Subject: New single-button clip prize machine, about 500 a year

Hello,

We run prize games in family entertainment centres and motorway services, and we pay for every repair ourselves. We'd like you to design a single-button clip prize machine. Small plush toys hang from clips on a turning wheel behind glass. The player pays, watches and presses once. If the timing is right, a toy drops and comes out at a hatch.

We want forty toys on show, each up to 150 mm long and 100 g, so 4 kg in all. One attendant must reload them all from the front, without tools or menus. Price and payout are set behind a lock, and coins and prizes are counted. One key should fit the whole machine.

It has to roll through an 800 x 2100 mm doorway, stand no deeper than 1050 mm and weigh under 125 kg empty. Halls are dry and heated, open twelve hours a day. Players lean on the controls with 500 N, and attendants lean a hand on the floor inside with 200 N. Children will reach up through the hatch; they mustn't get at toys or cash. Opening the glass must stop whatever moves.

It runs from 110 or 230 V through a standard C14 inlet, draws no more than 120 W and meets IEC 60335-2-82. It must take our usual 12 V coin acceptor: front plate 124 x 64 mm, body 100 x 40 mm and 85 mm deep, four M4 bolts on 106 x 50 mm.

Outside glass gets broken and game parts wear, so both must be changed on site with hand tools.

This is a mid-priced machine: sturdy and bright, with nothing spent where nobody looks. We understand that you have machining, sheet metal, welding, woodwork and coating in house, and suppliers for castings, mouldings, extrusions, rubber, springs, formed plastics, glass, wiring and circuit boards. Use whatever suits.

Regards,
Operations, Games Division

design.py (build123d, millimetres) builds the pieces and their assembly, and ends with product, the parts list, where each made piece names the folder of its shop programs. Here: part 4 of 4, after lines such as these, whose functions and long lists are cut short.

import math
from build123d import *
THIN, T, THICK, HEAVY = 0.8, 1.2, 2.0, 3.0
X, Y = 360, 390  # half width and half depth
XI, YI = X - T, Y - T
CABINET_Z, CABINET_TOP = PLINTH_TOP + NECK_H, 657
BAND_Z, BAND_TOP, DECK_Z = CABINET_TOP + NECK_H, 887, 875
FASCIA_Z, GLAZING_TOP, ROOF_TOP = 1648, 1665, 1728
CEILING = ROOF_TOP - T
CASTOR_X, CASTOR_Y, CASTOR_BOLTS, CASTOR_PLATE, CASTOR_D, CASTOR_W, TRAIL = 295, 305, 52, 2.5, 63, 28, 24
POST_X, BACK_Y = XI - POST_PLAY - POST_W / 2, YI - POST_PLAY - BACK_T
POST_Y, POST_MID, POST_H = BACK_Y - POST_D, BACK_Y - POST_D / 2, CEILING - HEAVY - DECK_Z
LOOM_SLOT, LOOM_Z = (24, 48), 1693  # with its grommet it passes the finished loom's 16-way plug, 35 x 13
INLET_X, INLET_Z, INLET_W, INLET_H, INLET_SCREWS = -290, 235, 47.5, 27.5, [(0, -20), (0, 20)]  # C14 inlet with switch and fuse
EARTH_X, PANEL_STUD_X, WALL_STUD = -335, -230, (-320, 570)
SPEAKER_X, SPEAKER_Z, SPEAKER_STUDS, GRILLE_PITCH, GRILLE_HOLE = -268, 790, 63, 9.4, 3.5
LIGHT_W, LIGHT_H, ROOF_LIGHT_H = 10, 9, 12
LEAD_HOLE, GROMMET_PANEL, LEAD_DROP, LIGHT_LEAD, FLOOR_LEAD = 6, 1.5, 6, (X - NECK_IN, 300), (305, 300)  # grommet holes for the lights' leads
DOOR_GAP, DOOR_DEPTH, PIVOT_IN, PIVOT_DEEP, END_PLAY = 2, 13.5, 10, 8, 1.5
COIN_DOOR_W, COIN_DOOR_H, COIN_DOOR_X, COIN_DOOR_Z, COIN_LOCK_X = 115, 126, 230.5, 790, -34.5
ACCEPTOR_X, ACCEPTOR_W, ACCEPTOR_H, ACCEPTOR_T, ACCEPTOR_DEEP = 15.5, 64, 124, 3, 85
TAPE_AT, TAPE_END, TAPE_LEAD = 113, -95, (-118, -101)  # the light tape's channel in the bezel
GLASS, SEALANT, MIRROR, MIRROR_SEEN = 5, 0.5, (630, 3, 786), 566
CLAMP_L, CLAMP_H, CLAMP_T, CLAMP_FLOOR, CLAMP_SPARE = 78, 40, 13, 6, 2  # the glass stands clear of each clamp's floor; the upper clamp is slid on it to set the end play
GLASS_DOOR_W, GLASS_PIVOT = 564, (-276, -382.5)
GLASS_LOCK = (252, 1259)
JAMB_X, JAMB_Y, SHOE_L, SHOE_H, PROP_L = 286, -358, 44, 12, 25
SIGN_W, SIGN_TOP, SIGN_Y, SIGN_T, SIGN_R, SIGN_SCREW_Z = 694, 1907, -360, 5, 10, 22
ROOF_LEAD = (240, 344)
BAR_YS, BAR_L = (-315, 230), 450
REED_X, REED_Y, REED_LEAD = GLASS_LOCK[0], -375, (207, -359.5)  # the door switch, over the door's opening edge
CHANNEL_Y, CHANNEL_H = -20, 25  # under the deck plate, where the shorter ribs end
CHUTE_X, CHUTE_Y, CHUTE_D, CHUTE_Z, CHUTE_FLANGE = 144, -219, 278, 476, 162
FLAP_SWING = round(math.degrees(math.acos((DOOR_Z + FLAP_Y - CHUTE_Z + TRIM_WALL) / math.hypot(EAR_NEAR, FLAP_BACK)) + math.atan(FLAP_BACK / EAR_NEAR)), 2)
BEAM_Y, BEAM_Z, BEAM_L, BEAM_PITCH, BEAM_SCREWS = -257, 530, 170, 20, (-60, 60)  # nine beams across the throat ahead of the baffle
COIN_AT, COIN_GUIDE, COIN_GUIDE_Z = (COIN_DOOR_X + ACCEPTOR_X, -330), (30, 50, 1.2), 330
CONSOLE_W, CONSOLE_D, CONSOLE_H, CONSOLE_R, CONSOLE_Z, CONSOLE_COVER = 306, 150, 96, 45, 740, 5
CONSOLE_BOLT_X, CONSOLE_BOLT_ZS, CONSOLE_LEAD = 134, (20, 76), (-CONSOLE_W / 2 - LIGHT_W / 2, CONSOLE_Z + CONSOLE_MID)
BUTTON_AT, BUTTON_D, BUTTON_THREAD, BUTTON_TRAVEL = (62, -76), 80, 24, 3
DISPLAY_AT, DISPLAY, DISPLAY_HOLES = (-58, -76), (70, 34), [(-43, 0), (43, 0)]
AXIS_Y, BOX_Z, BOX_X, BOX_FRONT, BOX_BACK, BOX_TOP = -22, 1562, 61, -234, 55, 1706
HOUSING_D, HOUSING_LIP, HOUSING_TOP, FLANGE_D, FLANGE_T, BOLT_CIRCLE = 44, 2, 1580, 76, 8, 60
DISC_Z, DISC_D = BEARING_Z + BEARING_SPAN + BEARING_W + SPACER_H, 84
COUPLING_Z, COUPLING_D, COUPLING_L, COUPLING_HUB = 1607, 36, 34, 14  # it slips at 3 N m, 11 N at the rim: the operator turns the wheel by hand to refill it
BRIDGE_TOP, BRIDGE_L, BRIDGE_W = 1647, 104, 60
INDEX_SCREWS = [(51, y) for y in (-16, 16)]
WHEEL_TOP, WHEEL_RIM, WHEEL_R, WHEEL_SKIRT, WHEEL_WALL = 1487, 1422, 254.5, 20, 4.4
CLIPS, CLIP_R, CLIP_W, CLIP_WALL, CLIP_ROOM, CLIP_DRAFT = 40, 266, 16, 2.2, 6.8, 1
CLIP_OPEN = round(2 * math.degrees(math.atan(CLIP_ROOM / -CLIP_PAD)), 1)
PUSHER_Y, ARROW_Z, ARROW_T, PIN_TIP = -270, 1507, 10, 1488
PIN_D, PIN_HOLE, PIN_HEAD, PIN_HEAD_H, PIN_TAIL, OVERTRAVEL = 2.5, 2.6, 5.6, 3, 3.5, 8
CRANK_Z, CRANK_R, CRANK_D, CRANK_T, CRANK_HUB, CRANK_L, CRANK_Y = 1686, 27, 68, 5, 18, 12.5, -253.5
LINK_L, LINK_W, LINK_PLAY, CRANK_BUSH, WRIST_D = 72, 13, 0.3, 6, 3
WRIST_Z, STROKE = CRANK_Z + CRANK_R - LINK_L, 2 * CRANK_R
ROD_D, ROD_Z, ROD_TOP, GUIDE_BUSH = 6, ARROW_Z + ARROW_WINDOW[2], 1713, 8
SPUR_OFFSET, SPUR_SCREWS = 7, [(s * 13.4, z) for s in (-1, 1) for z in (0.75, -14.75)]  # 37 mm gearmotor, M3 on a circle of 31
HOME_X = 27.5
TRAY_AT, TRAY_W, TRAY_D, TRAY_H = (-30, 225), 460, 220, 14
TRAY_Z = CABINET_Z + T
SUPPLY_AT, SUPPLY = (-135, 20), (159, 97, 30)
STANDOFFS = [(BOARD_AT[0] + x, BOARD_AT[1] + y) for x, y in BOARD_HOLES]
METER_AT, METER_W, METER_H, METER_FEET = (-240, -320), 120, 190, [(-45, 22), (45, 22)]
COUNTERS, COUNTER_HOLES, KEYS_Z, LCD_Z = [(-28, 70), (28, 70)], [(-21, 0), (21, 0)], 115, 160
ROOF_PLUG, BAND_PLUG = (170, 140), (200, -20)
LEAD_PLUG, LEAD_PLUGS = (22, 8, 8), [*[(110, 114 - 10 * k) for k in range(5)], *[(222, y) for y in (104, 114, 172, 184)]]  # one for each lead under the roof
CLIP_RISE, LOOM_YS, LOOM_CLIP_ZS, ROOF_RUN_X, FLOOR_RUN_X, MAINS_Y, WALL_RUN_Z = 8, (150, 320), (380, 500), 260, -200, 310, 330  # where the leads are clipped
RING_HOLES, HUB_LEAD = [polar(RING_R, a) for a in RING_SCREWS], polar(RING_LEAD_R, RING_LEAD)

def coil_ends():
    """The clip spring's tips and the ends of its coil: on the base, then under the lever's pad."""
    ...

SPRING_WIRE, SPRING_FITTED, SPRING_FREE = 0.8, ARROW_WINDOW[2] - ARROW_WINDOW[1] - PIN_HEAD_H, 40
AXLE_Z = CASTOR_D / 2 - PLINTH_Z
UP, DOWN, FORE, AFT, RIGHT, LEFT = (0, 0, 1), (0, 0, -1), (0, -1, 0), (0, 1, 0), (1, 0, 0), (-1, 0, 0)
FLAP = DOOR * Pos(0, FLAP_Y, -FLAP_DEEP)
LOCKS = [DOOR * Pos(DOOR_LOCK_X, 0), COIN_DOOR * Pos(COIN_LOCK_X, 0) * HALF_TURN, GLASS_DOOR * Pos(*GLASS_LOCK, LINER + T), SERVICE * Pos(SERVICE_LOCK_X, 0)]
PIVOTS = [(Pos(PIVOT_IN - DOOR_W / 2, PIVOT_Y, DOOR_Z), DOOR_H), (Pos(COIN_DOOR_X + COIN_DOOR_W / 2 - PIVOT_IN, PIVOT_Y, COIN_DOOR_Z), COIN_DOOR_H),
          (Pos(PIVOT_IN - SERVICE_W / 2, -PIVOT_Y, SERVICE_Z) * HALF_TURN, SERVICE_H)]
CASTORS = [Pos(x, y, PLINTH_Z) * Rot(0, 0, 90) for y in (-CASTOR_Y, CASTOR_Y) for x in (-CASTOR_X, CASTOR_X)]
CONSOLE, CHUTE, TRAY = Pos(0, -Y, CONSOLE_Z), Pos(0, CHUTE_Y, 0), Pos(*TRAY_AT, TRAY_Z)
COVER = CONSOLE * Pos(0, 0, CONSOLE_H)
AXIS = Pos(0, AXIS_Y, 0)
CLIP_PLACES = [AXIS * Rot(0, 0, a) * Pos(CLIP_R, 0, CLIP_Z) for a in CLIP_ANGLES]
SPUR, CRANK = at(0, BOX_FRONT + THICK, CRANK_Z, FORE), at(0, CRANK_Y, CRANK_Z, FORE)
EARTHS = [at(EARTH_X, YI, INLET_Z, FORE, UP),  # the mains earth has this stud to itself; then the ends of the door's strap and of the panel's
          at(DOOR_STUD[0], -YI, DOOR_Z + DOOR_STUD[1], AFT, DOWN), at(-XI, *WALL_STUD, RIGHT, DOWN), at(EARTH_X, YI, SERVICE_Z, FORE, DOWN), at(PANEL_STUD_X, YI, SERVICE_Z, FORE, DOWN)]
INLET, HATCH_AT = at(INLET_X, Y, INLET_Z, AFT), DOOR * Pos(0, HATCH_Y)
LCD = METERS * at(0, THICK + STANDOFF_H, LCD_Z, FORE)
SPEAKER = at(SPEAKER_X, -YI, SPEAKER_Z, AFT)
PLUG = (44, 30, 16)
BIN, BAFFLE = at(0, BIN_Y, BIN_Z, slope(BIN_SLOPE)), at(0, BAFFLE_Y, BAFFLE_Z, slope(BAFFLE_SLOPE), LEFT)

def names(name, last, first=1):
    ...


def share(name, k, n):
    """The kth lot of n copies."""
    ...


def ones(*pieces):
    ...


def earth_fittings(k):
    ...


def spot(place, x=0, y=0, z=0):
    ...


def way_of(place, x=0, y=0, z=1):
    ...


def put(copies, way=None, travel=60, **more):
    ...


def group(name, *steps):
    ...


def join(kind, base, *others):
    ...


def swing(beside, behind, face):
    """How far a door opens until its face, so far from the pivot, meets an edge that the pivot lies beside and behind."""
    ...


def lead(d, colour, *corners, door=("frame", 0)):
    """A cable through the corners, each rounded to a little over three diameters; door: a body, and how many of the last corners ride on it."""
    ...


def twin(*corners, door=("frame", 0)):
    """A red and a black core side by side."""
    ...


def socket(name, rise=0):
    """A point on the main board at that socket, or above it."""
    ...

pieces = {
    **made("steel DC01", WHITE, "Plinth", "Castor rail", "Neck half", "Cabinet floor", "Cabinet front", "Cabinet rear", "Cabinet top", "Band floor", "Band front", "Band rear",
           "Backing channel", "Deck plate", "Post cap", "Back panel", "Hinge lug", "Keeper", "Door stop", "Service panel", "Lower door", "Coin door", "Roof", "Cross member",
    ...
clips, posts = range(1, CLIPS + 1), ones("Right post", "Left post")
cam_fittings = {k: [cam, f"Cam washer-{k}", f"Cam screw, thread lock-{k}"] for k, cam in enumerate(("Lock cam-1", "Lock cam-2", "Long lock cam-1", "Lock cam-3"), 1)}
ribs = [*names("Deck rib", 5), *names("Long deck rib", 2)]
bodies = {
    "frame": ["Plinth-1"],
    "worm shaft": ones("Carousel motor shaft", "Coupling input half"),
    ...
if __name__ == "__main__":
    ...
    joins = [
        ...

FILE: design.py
        *[j for side in ones("Right bin side", "Left bin side") for j in join("weld", side, *ones("Bin floor", "Bin back", "Bin top"))],  # the same
        *[j for k in (1, 2) for piece, nut, n in (("Castor rail", "Castor nut", 8), ("Post cap", "Post nut", 2), ("Console cheek", "Console nut", 2), ("Cross member", "Member nut", 2))
          for j in join("press", f"{piece}-{k}", *share(nut, k, n))],
        *[j for piece, nut, n in (("Roof", "Sign nut", 3), ("Sign bracket", "Sign bracket nut", 4), ("Drive cradle", "Guide nut", 4), ("Drive cradle", "Sleeve nut", 3),
                                  ("Motor bridge", "Bridge nut", 4), ("Tray", "Standoff", len(STANDOFFS)), ("Flap hinge moving leaf", "Flap stud", 3), ("Bezel", "Bezel insert", 4),
                                  ("Console cover", "Display insert", 2)) for j in join("press", f"{piece}-1", *names(nut, n))],
        *[[f"Hinge pin-{k}", f"Hinge lug-{k}", "press"] for k in range(1, 7)],
        *join("press", "Spindle-1", *names("Bearing inner ring", 2), "Hub pin-1"),
        *join("press", "Rod guide-1", *names("Guide bush", 2)),
        *[[f"Bush ring-{k}", f"Guide bush-{k}", "press"] for k in (1, 2)],
        *join("press", "Pusher rod-1", "Wrist pin-1", "Arrow pin-1"),
        *[[f"Clip pin-{k}", f"Clip base-{k}", "press"] for k in clips],
        ["Coupling-1", "Spindle-1", "clamp"], ["Coupling input half-1", "Carousel motor shaft-1", "clamp"],
        *join("clamp", "Glass door-1", *names("Pivot clamp", 2)),
        ["Inlet boot-1", "Mains inlet-1", "press"],  # stretched over it
        ["Circlip-1", "Bearing housing-1", "snap"], ["Cash box-1", "Cabinet floor-1", "rests"],
        # glazing and silicone light strips are bedded in silicone adhesive; acrylic is cemented to acrylic, and ABS to ABS; the rest sticks on foam tape, of which only the deck's is drawn
        *[[f"Side pane-{k}", f"Pane channel-{k}", "glue"] for k in (1, 2)],
        *join("glue", "Deck plate-1", *names("Pane channel", 2), "Left corner-1", "Right corner-1", "Deck foam tape-1"), ["Deck channel-1", "Loom connector-2", "glue"],
        ["Deck foam tape-1", "Deck-1", "glue"], ["Back panel-1", "Mirror-1", "glue"], ["Glass door-1", "Door magnet-1", "glue"],
        *join("glue", "Deck-1", *ribs),
        *join("glue", "Front rail-1", *ones("Left corner", "Right corner")),
        *[[f"{a}-{k}", f"{b}-{k}", "glue"] for a, b in (("Side header", "Side rail"), ("Side trim", "Chute side"), ("Door buffer", "Door stop")) for k in (1, 2)],
        ["Cross trim-1", "Bin floor-1", "glue"], ["Cross trim-2", "Baffle-1", "glue"], ["Cross trim-3", "Chute back-1", "glue"],
        *[[f"Cable clip-{k}", base, "glue"] for k, base in enumerate(["Cabinet front-1"] * 4 + ones("Cabinet rear", "Cabinet floor", "Tray", "Lower door") + names("Cross member", 2), 1)],
        *join("glue", "Cabinet floor-1", *names("Plinth side light", 2), *names("Plinth end light", 2)),
        *join("glue", "Band floor-1", *names("Waist side light", 2), *names("Waist end light", 2)),
        *join("glue", "Roof-1", *names("Roof side light", 2), *names("Roof end light", 2), *names("Ceiling light", 2), "Loom connector-1", *names("Lead connector", len(LEAD_PLUGS))),
        *join("glue", "Console shell-1", "Diffuser-1", "Console light-1"),
        *[[a + "-1", b + "-1", "glue"] for a, b in (("Console lamp", "Console floor"), ("Bezel face", "Bezel"), ("Hatch light", "Lower door"), ("Lead cover", "Lower door"), ("Lock pad", "Lock plate"),
                                                   ("Settings keypad", "Meter bracket"), ("Door switch", "Front rail"), ("Hub light", "Bearing housing"), ("Sleeve ring", "Hub sleeve"))],
    ]

    DOOR_SWING, COIN_SWING = swing(PIVOT_IN + DOOR_GAP, PIVOT_DEEP, PIVOT_DEEP), swing(PIVOT_IN + DOOR_GAP, PIVOT_DEEP, PIVOT_DEEP + ACCEPTOR_T)
    GLASS_SWING = swing(JAMB_X + GLASS_PIVOT[0] + 2 * GLASS, GLASS_PIVOT[1] + YI - SEALANT - 2 * GLASS, 2 * GLASS + CLAMP_T / 2)
    joints = [
        {"name": "carousel", "type": "hinge", "on": "frame", "moves": "worm shaft", "at": [0, AXIS_Y, BRIDGE_TOP], "axis": UP},
        {"name": "slip", "type": "hinge", "on": "worm shaft", "moves": "carousel", "at": [0, AXIS_Y, COUPLING_Z + COUPLING_HUB], "axis": UP, "holds_by": ones("Coupling", "Coupling input half")},
        {"name": "crank", "type": "hinge", "on": "frame", "moves": "crank", "at": spot(SPUR), "axis": FORE},
        {"name": "link", "type": "hinge", "on": "crank", "moves": "link", "at": spot(CRANK, 0, CRANK_R, 2), "axis": FORE},
        {"name": "pusher", "type": "slide", "on": "frame", "moves": "pusher", "at": [0, PUSHER_Y, WRIST_Z], "axis": DOWN, "range": [0, STROKE]},
        {"name": "overload", "type": "slide", "on": "pusher", "moves": "pin", "at": [0, PUSHER_Y, ARROW_Z], "axis": UP, "range": [0, OVERTRAVEL]},
        *[{"name": f"clip {k}", "type": "hinge", "on": "carousel", "moves": f"lever {k}", "at": spot(c), "axis": way_of(c, 0, -1, 0), "range": [0, CLIP_OPEN]} for k, c in zip(clips, CLIP_PLACES)],
        *[{"name": f"lock {k}", "type": "hinge", "on": door, "moves": f"lock {k}", "at": spot(lock), "axis": FORE, "range": [0, 90], "holds_by": [f"Lock plug-{k}", f"Lock barrel-{k}"]}
          for k, door, lock in zip(cam_fittings, ("lower door", "coin door", "glass door", "service panel"), LOCKS)],
        {"name": "lower door", "type": "hinge", "on": "frame", "moves": "lower door", "at": spot(PIVOTS[0][0]), "axis": DOWN, "range": [0, DOOR_SWING], "after": {"lock 1": 90}},
        {"name": "coin door", "type": "hinge", "on": "frame", "moves": "coin door", "at": spot(PIVOTS[1][0]), "axis": UP, "range": [0, COIN_SWING], "after": {"lock 2": 90}},
        {"name": "glass door", "type": "hinge", "on": "frame", "moves": "glass door", "at": [*GLASS_PIVOT, GLASS_LOCK[1]], "axis": DOWN, "range": [0, GLASS_SWING], "after": {"lock 3": 90}},
        {"name": "service panel", "type": "hinge", "on": "frame", "moves": "service panel", "at": spot(PIVOTS[2][0]), "axis": UP, "range": [0, DOOR_SWING], "after": {"lock 4": 90}},
        {"name": "flap", "type": "hinge", "on": "lower door", "moves": "flap", "at": spot(FLAP), "axis": RIGHT, "range": [0, FLAP_SWING], "holds_by": "hand"},
        {"name": "button", "type": "slide", "on": "frame", "moves": "button", "at": spot(COVER, *BUTTON_AT, 20), "axis": DOWN, "range": [0, BUTTON_TRAVEL], "holds_by": ones("Play button dome", "Play button body")},
        *[{"name": f"swivel {k}", "type": "hinge", "on": "frame", "moves": f"fork {k}", "at": spot(c, 0, 0, -6), "axis": UP} for k, c in enumerate(CASTORS, 1)],
        *[{"name": f"roll {k}", "type": "hinge", "on": f"fork {k}", "moves": f"wheel {k}", "at": spot(c, -TRAIL, 0, AXLE_Z), "axis": RIGHT} for k, c in enumerate(CASTORS, 1)],
    ]

    def from_behind(x):
        """Out of the lower cabinet by the service opening."""
        return [[0, 100, 0], [x, 0, 0], [0, 900, 0]]

    order = [
        # the welded cabinet, from the plinth up
        put("Plinth-1"), *[group(f"rail {k}", put(f"Castor rail-{k}"), put(share("Castor nut", k, 8), UP)) for k in (1, 2)], put(["@rail 1", "@rail 2"], DOWN),
        put("Neck half-1", UP, 80), put("Neck half-2", UP, 80), put("Cabinet floor-1", UP), put("Cash box guide-1", UP),
        group("cabinet front", put("Cabinet front-1"), put([*names("Hinge lug", 2), "Long keeper-1"], AFT, 850)), put("@cabinet front", (1, -1, 0), 1200),
        group("cabinet rear", put("Cabinet rear-1"), put([*names("Hinge lug", 6, 5), "Long keeper-2", "Earth stud-1", "Earth stud-4"], FORE, 850), put("Earth stud-3", RIGHT, 800)), put("@cabinet rear", UP, 520),
        put("Cabinet top-1", UP), put("Coin guide-1", UP, 400), put("Neck half-3", UP, 160), put("Neck half-4", UP, 160), put("Band floor-1", UP),
        group("band front", put("Band front-1"), put([*names("Hinge lug", 4, 3), "Keeper-1", *names("Speaker stud", 4), *names("Backing channel", 2)], AFT, 850)), put("@band front", UP, 200),
        put("Band rear-1", UP, 200), group("deck plate", put("Deck plate-1"), put("Deck channel-1", DOWN)), put("@deck plate", UP),
        put([*ones("Door stop", "Pivot socket"), *names("Jamb shoe", 2)], UP), put(names("Corner prop", 2), UP), put(posts, UP), put("Back panel-1", UP, 900),
        *[group(f"cap {k}", put(f"Post cap-{k}"), put(share("Post nut", k, 2), DOWN)) for k in (1, 2)], put(["@cap 1", "@cap 2"], UP),
        *[group(f"castor {k}", put([f"Castor plate-{k}", f"Castor fork-{k}", f"Castor wheel-{k}"])) for k in range(1, 5)],
        put([f"@castor {k}" for k in range(1, 5)], DOWN), put(names("Castor screw, thread lock", 16), DOWN, 100),
        put(names("Cable clip", 4), path=[[-170, 0, 0], [0, 900, 0]]), put("Cable clip-5", path=[[140, 0, 0], [0, 900, 0]]), put("Cable clip-6", path=[[0, 0, 200], [0, 900, 0]]),
        # prize bin, meters and cash box, by the lower door's opening
        group("bin", put("Right bin side-1"), *[put(c, LEFT, 340) for c in ones("Bin floor", "Bin back", "Bin top")], put("Left bin side-1", LEFT), put("Cross trim-1", way_of(BIN, 0, -1, 0), 20)),
        put("@bin", path=[[0, 0, 40], [0, -500, 0]]), put(names("Bin screw", 4), path=[[0, 0, 60], [0, -500, 0]]),
        group("meters", put("Meter bracket-1"), put("Settings keypad-1", FORE), put([*names("Counter", 2), *names("Settings standoff", 4)], AFT),
              put([*names("Counter screw", 4), *names("Settings screw", 4)], FORE), put("Settings display-1", AFT), put(names("Settings screw", 8, 5), AFT)),
        put("@meters", path=[[0, 0, 40], [0, -300, 0]]), put(names("Meter bracket screw", 2), path=[[0, 0, 30], [0, 60, 0], [0, 0, 200], [0, -300, 0]]),
        put("Cash box-1", path=[[0, 0, 32], [0, -300, 0]]),
        # steel doors; their hinge pins, cams and acceptor go on with the door open
        group("lower door", put("Lower door-1"), put(["Door stiffener-1", "Earth stud-2", *names("Hinge stud", 3)], AFT),
              group("flap", put(ones("Flap hinge fixed leaf", "Flap hinge moving leaf")), put(names("Flap stud", 3), FORE), put("Flap-1", AFT), put(names("Flap washer", 3), AFT), put(names("Flap nut", 3), AFT)),
              put("@flap", AFT), put(names("Hinge washer", 3), AFT), put(names("Hinge nut", 3), AFT), *[put(c, AFT) for c in [*earth_fittings(2), "Cable clip-8"]],
              put(["Hatch light-1", "Lead grommet-7"], FORE), put("Lead cover-1", AFT), group("bezel", put("Bezel-1"), put(names("Bezel insert", 4), AFT), put("Bezel face-1", FORE)),
              put("@bezel", FORE), put(names("Bezel screw", 4), AFT), put(["Lock barrel-1", "Lock plug-1"], FORE), put("Lock nut-1", AFT)),
        put("@lower door", FORE), put("Hinge pin-1", path=[[0, 0, 150], *from_behind(120)]), put("Hinge pin-2", path=[[0, 0, -150], *from_behind(120)]),
        *[put(c, path=from_behind(-120)) for c in cam_fittings[1]],
        group("coin door", put("Coin door-1"), put(["Lock barrel-2", "Lock plug-2"], FORE), put("Lock nut-2", AFT)), put("@coin door", FORE),
        put("Hinge pin-3", path=[[0, 0, 40], [-32, 0, 0], [0, -80, 0]]), put("Hinge pin-4", path=[[0, 0, -40], [-32, 0, 0], [0, -80, 0]]),
        *[put(c, path=[[0, 100, 0], [-200, 0, 0], [0, 0, 1100]]) for c in cam_fittings[2]],
        put("Coin acceptor-1", FORE, 120), put(names("Acceptor screw", 4), FORE), put(names("Acceptor nut", 4), path=[[0, 130, 0], [-240, 0, 0], [0, 0, 1100]]),
        # console and speaker, from inside the band
        group("console", put("Console shell-1"), put("Console floor-1", DOWN),
              *[group(f"cheek {k}", put(f"Console cheek-{k}"), put(share("Console nut", k, 2), FORE)) for k in (1, 2)], put(["@cheek 1", "@cheek 2"], UP, 120), put("Console frame-1", UP),
              put("Diffuser-1", AFT, 200), put("Console lamp-1", path=[[0, 0, 10], [0, 200, 0]]), put("Console light-1", FORE, 200),
              group("cover", put("Console cover-1"), put(names("Display insert", 2), DOWN), put(ones("Play button body", "Play button dome"), UP, 90), put("Play button nut-1", DOWN, 90),
                    put("Credit display-1", DOWN), put(names("Display screw", 2), DOWN)),
              put("@cover", UP, 90), put(names("Cover screw", 6), UP)),
        put("Lead grommet-6", FORE), put("@console", FORE), put(names("Console screw, thread lock", 4), path=[[0, 150, 0], [0, 0, 1100]]),
        *[put(c, path=[[0, 130, 0], [268, 0, 0], [0, 0, 1100]]) for c in (names("Speaker washer", 4), "Speaker-1", names("Speaker nut", 4))],
        put("Loom connector-2", path=[[0, 0, -30], [0, 120, 0], [0, 0, 1000]]), put("Loom grommet-1", path=[[0, 0, -40], [-200, -200, 0], [0, 0, 1100]]),
        put(names("Lead grommet", 2), RIGHT), put("Lead grommet-3", path=[[0, 0, 200], [-150, 0, 0], [0, 400, 0]]),
        # electrics
        group("tray", put("Tray-1"), put(names("Standoff", len(STANDOFFS)), DOWN), put(["Power supply-1", "Cable clip-7"], UP), put(names("Supply lock washer", 4), DOWN), put(names("Supply screw", 4), DOWN),
              put("Main board-1", UP), put(names("Board screw", len(STANDOFFS)), UP)),
        put("@tray", path=[[0, 0, 180], [0, 400, 0]]), put(names("Tray screw", 4), path=[[0, 0, 180], [0, 400, 0]]),
        put("Mains inlet-1", AFT), put(names("Inlet screw", 2), AFT),
        *[put(c, path=[[0, -60, 0], [0, 0, 180], [140, 0, 0], [0, 200, 0]]) for c in (names("Inlet nut", 2), "Inlet boot-1", *earth_fittings(1))],
        *[put(c, path=[[140, 0, 0], [0, 900, 0]]) for c in earth_fittings(3)], *[put(c, path=[[0, -40, 0], [140, 0, 0], [0, 200, 0]]) for c in earth_fittings(4)],
        # chute
        group("chute", put("Chute side-1"), *[put(c, LEFT, 320) for c in ones("Chute front", "Baffle")], put("Chute back-1", AFT), put("Chute side-2", LEFT),
              put([*names("Side trim", 2), "Cross trim-3"], DOWN), put("Cross trim-2", path=[[10 * v for v in way_of(BAFFLE, 0, 0, -1)], [0, 0, -130], [0, -300, 0]]),
              put("Prize sensor-1", path=[[-30, 0, 0], [0, 0, -110], [0, -300, 0]]), put("Prize sensor-2", path=[[30, 0, 0], [0, 0, -110], [0, -300, 0]]),
              put(names("Prize sensor screw", 2), RIGHT), put(names("Prize sensor screw", 4, 3), LEFT)),
        put("@chute", UP, 1600), put(names("Chute screw", 4), UP, 900), put("Fence-1", UP, 900),
        put(names("Fence screw", 2), path=[[-40, 0, 0], [0, 0, 950]]), put(names("Fence screw", 4, 3), path=[[40, 0, 0], [0, 0, 950]]),
        group("service panel", put("Service panel-1"), *[put(c, FORE) for c in ["Earth stud-5", *earth_fittings(5)]], put(["Lock barrel-4", "Lock plug-4"], AFT), put("Lock nut-4", FORE)),
        put("@service panel", AFT), *[put(f"Hinge pin-{k}", path=[[0, 0, z], [0, -100, 0], [0, 0, 1500]]) for k, z in ((5, 60), (6, -60))],
        *[put(c, path=[[0, -100, 0], [0, 0, 1500]]) for c in cam_fittings[4]],
        # glazing. The panes and the glass door are listed before the roof, as these steps keep all doors shut and move straight; they go in after it, and are changed on site, with the roof on:
        # a pane's head goes up into its pocket and its foot over the band's rim; the clamps go into their sockets, and the door's glass slides into them as they stand open
        put("Mirror-1", UP, 900), put("Deck foam tape-1", UP, 900), group("deck", put("Deck-1"), put(ribs, DOWN)), put("@deck", UP, 900), put("Loom grommet-2", FORE, 750), put("Door buffer-1", UP, 900),
        *[group(f"pane {k}", put(f"Side pane-{k}"), put(f"Pane channel-{k}", AFT, 720)) for k in (1, 2)], put(["@pane 1", "@pane 2"], UP, 900),
        put(names("Pane bead", 2), path=[[0, -30, 0], [0, 0, 900]]), put(names("Pane bead screw", 6), path=[[0, -40, 0], [0, 0, 900]]), put(names("Mirror bead", 2), UP, 900),
        *[put(names("Mirror bead screw", last, last - 2), path=[[x, 0, 0], [0, 0, 900]]) for last, x in ((3, -40), (6, 40))], put(ones("Left corner", "Right corner"), UP, 900),
        group("glass door", put("Glass door-1"), put("Pivot clamp-1", DOWN), put("Pivot clamp-2", UP), put("Lock liner-1", FORE), put("Lock liner-2", AFT),
              group("lock plate", put("Lock plate-1"), put("Lock pad-1", AFT)), put("@lock plate", FORE), put(["Lock barrel-3", "Lock plug-3"], FORE), put("Lock washer-1", AFT), put("Lock nut-3", AFT), put("Door magnet-1", AFT)),
        put("@glass door", path=[[0, 0, 40], [0, -100, 0]]),
        put("Long lock cam-1", path=[[0, 2, 0], [-16, 0, 0], [0, 60, 0], [0, 0, 600]]), *[put(c, path=[[0, 60, 0], [0, 0, 600]]) for c in cam_fittings[3][1:]],
        # the roof, with both drives and the carousel, is built on the bench
        group("roof",
              put("Roof-1"), put(names("Sign nut", 3), DOWN, 100),
              *[group(f"member {k}", put(f"Cross member-{k}"), put(share("Member nut", k, 2), UP)) for k in (1, 2)], put(["@member 1", "@member 2"], DOWN, 100),
              put("Front rail-1", DOWN), put(["Door stop-2", "Pivot socket-2", *names("Jamb shoe", 4, 3)], DOWN), put(names("Side rail", 2), DOWN),
              put(["Door buffer-2", *names("Lead connector", len(LEAD_PLUGS))], DOWN, 120),
              put([*names("Ceiling light", 2), "Loom connector-1", "Door switch-1", *names("Lead grommet", 5, 4), *names("Cable clip", 10, 9)], DOWN, 120),
              put(["Front header-1", *names("Side header", 2)], DOWN, 120), put(names("Header screw", 3), path=[[0, 30, 0], [0, 0, -120]]),
              group("drives",
                    put("Drive cradle-1"), put(names("Sleeve nut", 3), UP, 160), put(names("Guide nut", 4), path=[[0, 20, 0], [140, 0, 0]]),
                    put("Hub grommet-1", DOWN), put("Bearing housing-1", UP, 240), put(names("Housing screw, thread lock", 4), DOWN, 90),
                    group("spindle", put("Spindle-1"), put(["Bearing inner ring-1", "Bearing outer ring-1"], UP, 140), put(ones("Long spacer", "Outer spacer"), UP, 140), put(["Bearing inner ring-2", "Bearing outer ring-2"], UP, 140)),
                    put("@spindle", UP, 280), *[put(c, UP, 160) for c in [*ones("Circlip", "Short spacer", "Index disc"), "Short spacer-2", "Spindle nut-1", ones("Coupling", "Coupling input half")]],
                    put("Index encoder sensor-1", path=[[0, -50, 0], [0, 0, 160]]), put(names("Index sensor screw", 2), DOWN, 130), put(names("Index sensor nut", 2), UP, 160),
                    group("carousel motor", put("Motor bridge-1"), put(names("Bridge nut", 4), UP, 90), put(ones("Carousel motor", "Carousel motor shaft"), UP), put(names("Carousel motor screw, thread lock", 4), DOWN, 100)),
                    put("@carousel motor", path=[[0, 0, 24], [140, 0, 0]]), put(names("Bridge screw, thread lock", 4), DOWN, 130),
                    put(ones("Pusher motor", "Pusher motor shaft"), path=[[0, 30, 0], [140, 0, 0]]), put(names("Pusher motor screw, thread lock", 4), FORE),
                    put("Home switch-1", FORE), put("Home switch nut-1", FORE), put("Home switch nut-2", path=[[0, 30, 0], [140, 0, 0]]),
                    put("Crank-1", FORE), put("Crank set screw, thread lock-1", UP), put("Link-1", FORE), put("Crank bush-1", FORE), put("Crank screw, thread lock-1", FORE),
                    group("pusher", put("Rod guide-1"), put("Guide bush-1", DOWN), put("Guide bush-2", UP),
                          put("Bush ring-1", path=[[0, 0, 20], [0, 60, 0]]), put("Bush ring-2", path=[[0, 0, -20], [0, 60, 0]]), put("Crosshead-1", AFT),
                          group("arrow", put("Arrow-1"), put("Pusher pin-1", UP, 90), put("Overload spring-1", UP, 70), put("Pusher rod-1", UP), put("Arrow pin-1", FORE)),
                          put("@arrow", DOWN, 160), put("Wrist pin-1", AFT)),
                    put("@pusher", FORE), put(names("Guide screw, thread lock", 4), FORE, 80),
                    put("Hub light-1", DOWN, 130), group("sleeve", put("Hub sleeve-1"), put("Sleeve ring-1", UP)), put("@sleeve", DOWN, 130), put(names("Sleeve screw, nylon patch", 3), DOWN, 130),
                    put("Hub-1", DOWN), put("Hub pin-1", RIGHT, 110),
                    put("Drive cover-1", RIGHT), put("Drive cover-2", LEFT), put(names("Drive cover screw", 3), RIGHT), put(names("Drive cover screw", 6, 4), LEFT)),
              put("@drives", DOWN, 200), put(names("Cradle screw, thread lock", 4), DOWN, 280),
              group("carousel", put("Carousel disc-1"),
                    *[group(f"clip {k}", put(f"Clip base-{k}"), group(f"lever {k}", put(f"Clip lever-{k}"), put(f"Clip spring-{k}", way_of(c, 0, 1, 0), 20)),
                            put(f"@lever {k}", way_of(c, 1, 0, 0), 45), put(f"Clip pin-{k}", way_of(c, 0, 1, 0), 20)) for k, c in zip(clips, CLIP_PLACES)],
                    put([f"@clip {k}" for k in clips], UP, 120), put(names("Clip screw", CLIPS), DOWN)),
              put("@carousel", DOWN, 80), *[put(names(name, 4), DOWN, 120) for name in ("Hub washer", "Hub spring washer", "Hub screw, nylon patch")],
              *[put(c, DOWN, 80) for c in ones("Mirror cap", "Cap spring washer", "Cap screw")]),
        put("@roof", UP, 400), put(names("Roof screw", 4), UP),
        group("sign bracket", put("Sign bracket-1"), put(names("Sign bracket nut", 4), AFT)),
        put("@sign bracket", UP), put(names("Sign foot screw", 3), UP), put("Sign-1", UP), put(names("Sign spring washer", 4), FORE), put(names("Sign screw", 4), FORE),
        put(names("Roof side light", 2), UP, 200), put(names("Roof end light", 2), UP, 200),
        *[put([f"Plinth {run} light-{k}", f"Waist {run} light-{k}"], way, 200) for run, k, way in (("side", 1, RIGHT), ("side", 2, LEFT), ("end", 1, FORE), ("end", 2, AFT))],
    ]

    # Supply rails
    #   mains, 110 to 230 V, 3 to 1.7 A: switched inlet with a T 4 A fuse -> power supply; earth to a stud of its own; straps to the lower door and the service panel
    #   12 V, 12.5 A: power supply -> main board (fuse 10 A, reverse diode); lights 78 W
    #   auxiliary 12 V: behind the board's 1.1 A resettable fuse; coin acceptor, sensors, counters, button lamp, door switch
    #   motor rail, 12 V, 4 A: through the board's relay, which the glass door's reed switch holds in; opening the door stops both drives
    #   5 V, 1 A: the board's regulator; controller, sound memory, class D amplifier, both displays, the pusher's encoder
    # Loads and inputs
    #   carousel motor: bridge U3, 1.9 A limit; pusher motor and its encoder: bridge U4, 1.9 A limit; both by the roof loom (16 x 0.75)
    #   index sensor, home switch, door switch, hub, ceiling and roof lights: roof loom; each lead under the roof has a keyed plug of its own
    #   play button and its lamp, credit display, coin acceptor, speaker, console and waist lights: console loom (12 x 0.75)
    #   prize sensors, counters, plinth and hatch lights, settings display and keypad: leads of their own
    #   the four strips of each ring of light are chained at the corners by links that aren't drawn
    (px, py), (bx, by), (mx, my) = ROOF_PLUG, BAND_PLUG, METER_AT
    roof_z, band_z, lane_z, member_z = CEILING - PLUG[2] / 2, DECK_Z - T - CHANNEL_H - PLUG[2] / 2, CRANK_Z, BOX_TOP - CLIP_RISE
    terminal_x, terminal_z = TRAY_AT[0] + SUPPLY_AT[0] + 71, TRAY_Z + TRAY_H + SUPPLY[2] / 2 + 3
    wall_x, floor_z, tray_z, door_y, (tape_x, _, tape_z) = XI - CLIP_RISE, TRAY_Z + CLIP_RISE, TRAY_Z + TRAY_H + CLIP_RISE, CLIP_RISE - YI, spot(HATCH_AT, *TAPE_LEAD)
    (hub_x, hub_y), plug_z = spot(AXIS, *HUB_LEAD)[:2], CEILING - LEAD_PLUG[2] / 2
    display = spot(COVER, *DISPLAY_AT, -1.6)

    def pigtail(k, dx):
        """From the roof's connector, so far from its middle, to the kth lead's plug."""
        x, y = LEAD_PLUGS[k]
        return (px + dx, py + math.copysign(PLUG[1] / 2, y - py), roof_z), (px + dx, y, plug_z), (x + math.copysign(LEAD_PLUG[0] / 2, px - x), y, plug_z)

    def from_plug(k, to_x):
        x, y = LEAD_PLUGS[k]
        return (x + math.copysign(LEAD_PLUG[0] / 2, x - px), y, plug_z), (to_x, y, plug_z)

    def into_box(k, lane):
        return *from_plug(k, 80), (lane, LEAD_PLUGS[k][1], lane_z), (lane, 20, lane_z)

    def off_board(name, dx, rise):
        x, y, z = socket(name)
        return (x + dx, y, z), (x + dx, y, z + rise)

    def tag(k, beyond=0):
        return spot(EARTHS[k], 18 + beyond, 0, 3.8)

    def along_floor(dx, dz):
        return (-40 + dx, 90, 240 + dz), (FLOOR_RUN_X + dx, 30, floor_z + dz), (FLOOR_RUN_X + dx, -110, floor_z + dz)

    cables = [
        lead(7, "black", (INLET_X + 2, Y - 32, INLET_Z), (INLET_X + 2, MAINS_Y, INLET_Z), (-230, MAINS_Y, tray_z), (-50, MAINS_Y, tray_z), (-50, 260, terminal_z), (terminal_x, 260, terminal_z)),
        lead(3, "green", (INLET_X - 4, Y - 32, INLET_Z), (INLET_X - 4, 318, INLET_Z), (EARTH_X, 330, 285), tag(0, 30), tag(0)),
        lead(3, "green", tag(2), tag(2, 70), (-325, -335, 450), (-285, -355, 465), tag(1, 40), tag(1), door=("lower door", 2)),
        lead(3, "green", tag(3), tag(3, 40), (-325, 355, 320), (-280, 340, 300), (PANEL_STUD_X, 355, 330), tag(4, 40), tag(4), door=("service panel", 2)),
        lead(6, "red", (terminal_x, 222, terminal_z), (-40, 222, terminal_z), (-30, 222, 265), socket("supply", 55), socket("supply")),
        lead(4, "grey", *off_board("panel", 0, 50), *along_floor(0, 2.2), (mx - 12, -230, TRAY_Z + LCD_Z + 6), spot(LCD, -12, 6, -10.5)),
        lead(2, "grey", spot(LCD, 0, 0, -10.5), spot(LCD, 0, 0, -25), (mx, my + 37, TRAY_Z + KEYS_Z), (mx, my, TRAY_Z + KEYS_Z)),
        *[core for dx, (x, z) in zip((-2, 2), COUNTERS) for core in twin(*off_board("counters", dx, 55 + 2 * dx), *along_floor(dx, -2), (mx + x, -220, TRAY_Z + z), (mx + x, my + THICK + 45, TRAY_Z + z))],
        *[lead(3, "yellow", *off_board("prize", 2 * s, 80), (s * 180, 70, 400), (s * 180, BEAM_Y + 40, BEAM_Z), (s * 180, BEAM_Y, BEAM_Z), (s * (CHUTE_X - THIN), BEAM_Y, BEAM_Z)) for s in (1, -1)],
        *twin(*off_board("lights", 2, 70), (*FLOOR_LEAD, 260), (*FLOOR_LEAD, CABINET_Z - LEAD_DROP), (X - LIGHT_W, LIGHT_LEAD[1], CABINET_Z - LEAD_DROP)),
        *twin(*off_board("lights", -2, 90), (-200, 80, 310), (-wall_x, -150, WALL_RUN_Z), (-wall_x, -310, WALL_RUN_Z), (-340, -335, 215), (-300, -355, 205), (-270, door_y, tape_z),
              (tape_x, door_y, tape_z), (tape_x, -Y - 4.5, tape_z), (-TAPE_AT, -Y - 2, tape_z + 24), door=("lower door", 4)),
        # the console loom and its branches; the coin acceptor's hangs in a loop, for its door
        lead(7, "black", socket("console"), socket("console", 100), (wall_x, LOOM_YS[0], 320), (wall_x, LOOM_YS[0], 540), (290, 130, 620), (bx, 60, 740), (bx, 60, band_z), (bx, by + 15, band_z)),
        lead(4, "grey", (bx + 14, by - 15, band_z), (bx + 14, -70, band_z), (320, -130, 830), (325, -270, 770), (285, -270, 750), (270, -150, 750), (COIN_AT[0], -170, COIN_DOOR_Z),
             (COIN_AT[0], -270, COIN_DOOR_Z), (COIN_AT[0], ACCEPTOR_DEEP - Y, COIN_DOOR_Z), door=("coin door", 2)),
        lead(4, "grey", (bx, by - 15, band_z), (bx, -70, band_z), (160, -110, 835), (160, -369, 835), (80, -369, 835), (45, -369, 800), (-20, -369, 800), (-20, display[1], 800), (display[0], display[1], 800), display),
        *[core for dy in (-4, 4) for core in twin((display[0] + 20, display[1] - 8 + dy, display[2]), (display[0] + 20, display[1] - 8 + dy, 762), (BUTTON_AT[0], BUTTON_AT[1] - Y + dy, 762),
                                                  spot(COVER, BUTTON_AT[0], BUTTON_AT[1] + dy, CONSOLE_COVER - 58))],
        *twin((display[0] - 20, display[1] - 12, display[2]), (display[0] - 20, display[1] - 12, 790), (-60, 30 - CONSOLE_D - Y, 770), spot(CONSOLE, -60, 30 - CONSOLE_D, T + 5)),
        *twin((bx - 8, by - 15, band_z), (bx - 8, -64, band_z), (-170, -64, 840), (CONSOLE_LEAD[0], -300, CONSOLE_LEAD[1]), (CONSOLE_LEAD[0], -Y - 3, CONSOLE_LEAD[1])),
        *twin((bx - 14, by - 15, band_z), (bx - 14, -55, band_z), (-200, -55, 850), (SPEAKER_X, -250, SPEAKER_Z), spot(SPEAKER, 0, 0, 37)),
        *twin((bx + 16, by + 15, band_z), (bx + 16, 25, band_z), (300, LIGHT_LEAD[1] - 20, 790), (300, LIGHT_LEAD[1], BAND_Z - LEAD_DROP), (X - LIGHT_W, LIGHT_LEAD[1], BAND_Z - LEAD_DROP)),
        # the roof loom climbs the right post
        lead(9, "black", socket("roof"), socket("roof", 90), (wall_x, LOOM_YS[1], 320), (wall_x, LOOM_YS[1], 540), (285, LOOM_YS[1], 620), (285, LOOM_YS[1], 740),
             (POST_X, POST_MID, 815), (POST_X, POST_MID, LOOM_Z), (POST_X, 255, LOOM_Z), (px, 215, roof_z), (px, py + 15, roof_z)),
        *[lead(d, colour, *pigtail(k, 6 * k - 18)) for k, d, colour in ((1, 4, "black"), (2, 4, "black"), (3, 3, "grey"), (4, 3, "grey"))],
        *[core for k, dx in ((0, -18), (5, 12), (6, 18), (7, 16), (8, 10)) for core in twin(*pigtail(k, dx))],
        *twin(*into_box(0, -26), (-52, -10, 1650), (-52, hub_y, 1584), (hub_x, hub_y, 1572), (hub_x, hub_y, 1540), (-HOUSING_D / 2 - 1, hub_y - 4, 1540)),
        lead(4, "black", *into_box(1, -16), (-16, -150, lane_z), (-8, -150, BRIDGE_TOP + 14), (0, AXIS_Y - 100, BRIDGE_TOP + 16.5)),
        lead(4, "black", *into_box(2, -4), (-4, -118, lane_z), (0, -145, CRANK_Z - SPUR_OFFSET), spot(SPUR, 0, -SPUR_OFFSET, -68)),
        lead(3, "grey", *into_box(3, 12), (INDEX_SCREWS[0][0], AXIS_Y, 1660), (INDEX_SCREWS[0][0], AXIS_Y, DISC_Z + THICK / 2 + 7)),
        lead(3, "grey", *into_box(4, 24), (HOME_X, -150, CRANK_Z), spot(SPUR, HOME_X, 0, -22)),
        *twin(*from_plug(5, ROOF_RUN_X - 2), (ROOF_RUN_X - 2, 65, member_z), (ROOF_RUN_X - 2, -260, member_z), (ROOF_RUN_X - 2, BAR_YS[0], CEILING - 3.5), (BAR_L / 2, BAR_YS[0], CEILING - 3.5)),
        *twin(*from_plug(6, ROOF_RUN_X + 2), (ROOF_RUN_X + 2, 72, member_z), (ROOF_RUN_X + 2, REED_LEAD[1], member_z), (*REED_LEAD, member_z),
              (*REED_LEAD, GLAZING_TOP - 9), (REED_X - 14, REED_Y, GLAZING_TOP - 9)),
        *twin(*from_plug(7, 255), (255, BAR_YS[1], CEILING - 3.5), (BAR_L / 2, BAR_YS[1], CEILING - 3.5)),
        *twin(*from_plug(8, 245), (245, 220, 1692), (ROOF_LEAD[0], 300, 1712), (*ROOF_LEAD, 1712), (*ROOF_LEAD, ROOF_TOP + 9), (ROOF_LEAD[0], Y - LIGHT_W, ROOF_TOP + 6)),
    ]

    product = {
        "name": "Clip prize arcade machine",
        "yearly": 500,
        "pieces": pieces,
        "bodies": bodies,
        "joins": joins,
        "joints": joints,
        "loops": [{"between": ["link", "pusher"], "at": spot(CRANK, 0, CRANK_R - LINK_L, 2), "axis": FORE}],
        "stops": [
            {"joint": "overload", "at": 0, "between": ones("Pusher pin", "Arrow")}, {"joint": "overload", "at": OVERTRAVEL, "between": ones("Pusher pin", "Pusher rod")},
            *[{"joint": f"clip {k}", "at": a, "between": [f"Clip lever-{k}", f"Clip base-{k}"]} for k in clips for a in (0, CLIP_OPEN)],
            {"joint": "lower door", "at": 0, "between": ones("Lower door", "Long keeper")}, {"joint": "lower door", "at": DOOR_SWING, "between": ones("Lower door", "Cabinet front")},
            {"joint": "coin door", "at": 0, "between": ones("Coin door", "Keeper")}, {"joint": "coin door", "at": COIN_SWING, "between": ones("Coin acceptor", "Band front")},
            {"joint": "glass door", "at": 0, "between": ones("Glass door", "Door buffer")}, {"joint": "glass door", "at": GLASS_SWING, "between": ones("Pivot clamp", "Left corner")},
            {"joint": "service panel", "at": 0, "between": ["Service panel-1", "Long keeper-2"]}, {"joint": "service panel", "at": DOOR_SWING, "between": ones("Service panel", "Cabinet rear")},
            {"joint": "flap", "at": 0, "between": ones("Flap hinge moving leaf", "Lower door")}, {"joint": "flap", "at": FLAP_SWING, "between": ones("Flap", "Side trim")},
        ],
        "followers": [{"joint": f"clip {k}", "between": [f"Clip lever-{k}", "Pusher pin-1"], "toward": -1} for k in clips],
        "springs": [
            {"copy": "Overload spring-1", "from": ["pusher", [0, PUSHER_Y, ROD_Z]], "to": ["pin", [0, PUSHER_Y, ROD_Z - SPRING_FITTED]]},
            *[{"copy": f"Clip spring-{k}", "from": ["carousel", spot(c, *coil_ends()[0])], "to": [f"lever {k}", spot(c, *coil_ends()[3])]} for k, c in zip(clips, CLIP_PLACES)],
        ],
        "drives": [  # the peaks are estimates
            {"joint": "carousel", "by": ones("Carousel motor", "Carousel motor shaft"), "rated": 2.45, "peak": 4, "speed": 33.6},
            {"joint": "crank", "by": ones("Pusher motor", "Pusher motor shaft"), "rated": 0.35, "peak": 0.9, "speed": 600},
        ],
        "tools": [{"on": "Carousel disc-1", "at": [0, AXIS_Y, WHEEL_TOP - WHEEL_WALL], "payload_kg": 4}],
        "carries": [{"on": ["Carousel disc-1"], "newtons": 40}],
        "cables": cables,
        "order": order,
        "show": [
            {"light": True, "seconds": 0.3}, {"move": {"carousel": 90}, "seconds": 2.7, "steady": True}, {"move": {"button": BUTTON_TRAVEL}, "seconds": 0.2},
            {"move": {"crank": 180, "button": 0}, "seconds": 0.5}, {"move": {"crank": 360}, "seconds": 0.5},
            {"move": {"carousel": 135, "flap": 70}, "seconds": 1.4}, {"move": {"carousel": 162, "flap": 0}, "seconds": 0.9},
        ],
        "spec": {"grams": 111000, "size": [720, None, SIGN_TOP], "volts": 230, "watts": 120},
    }
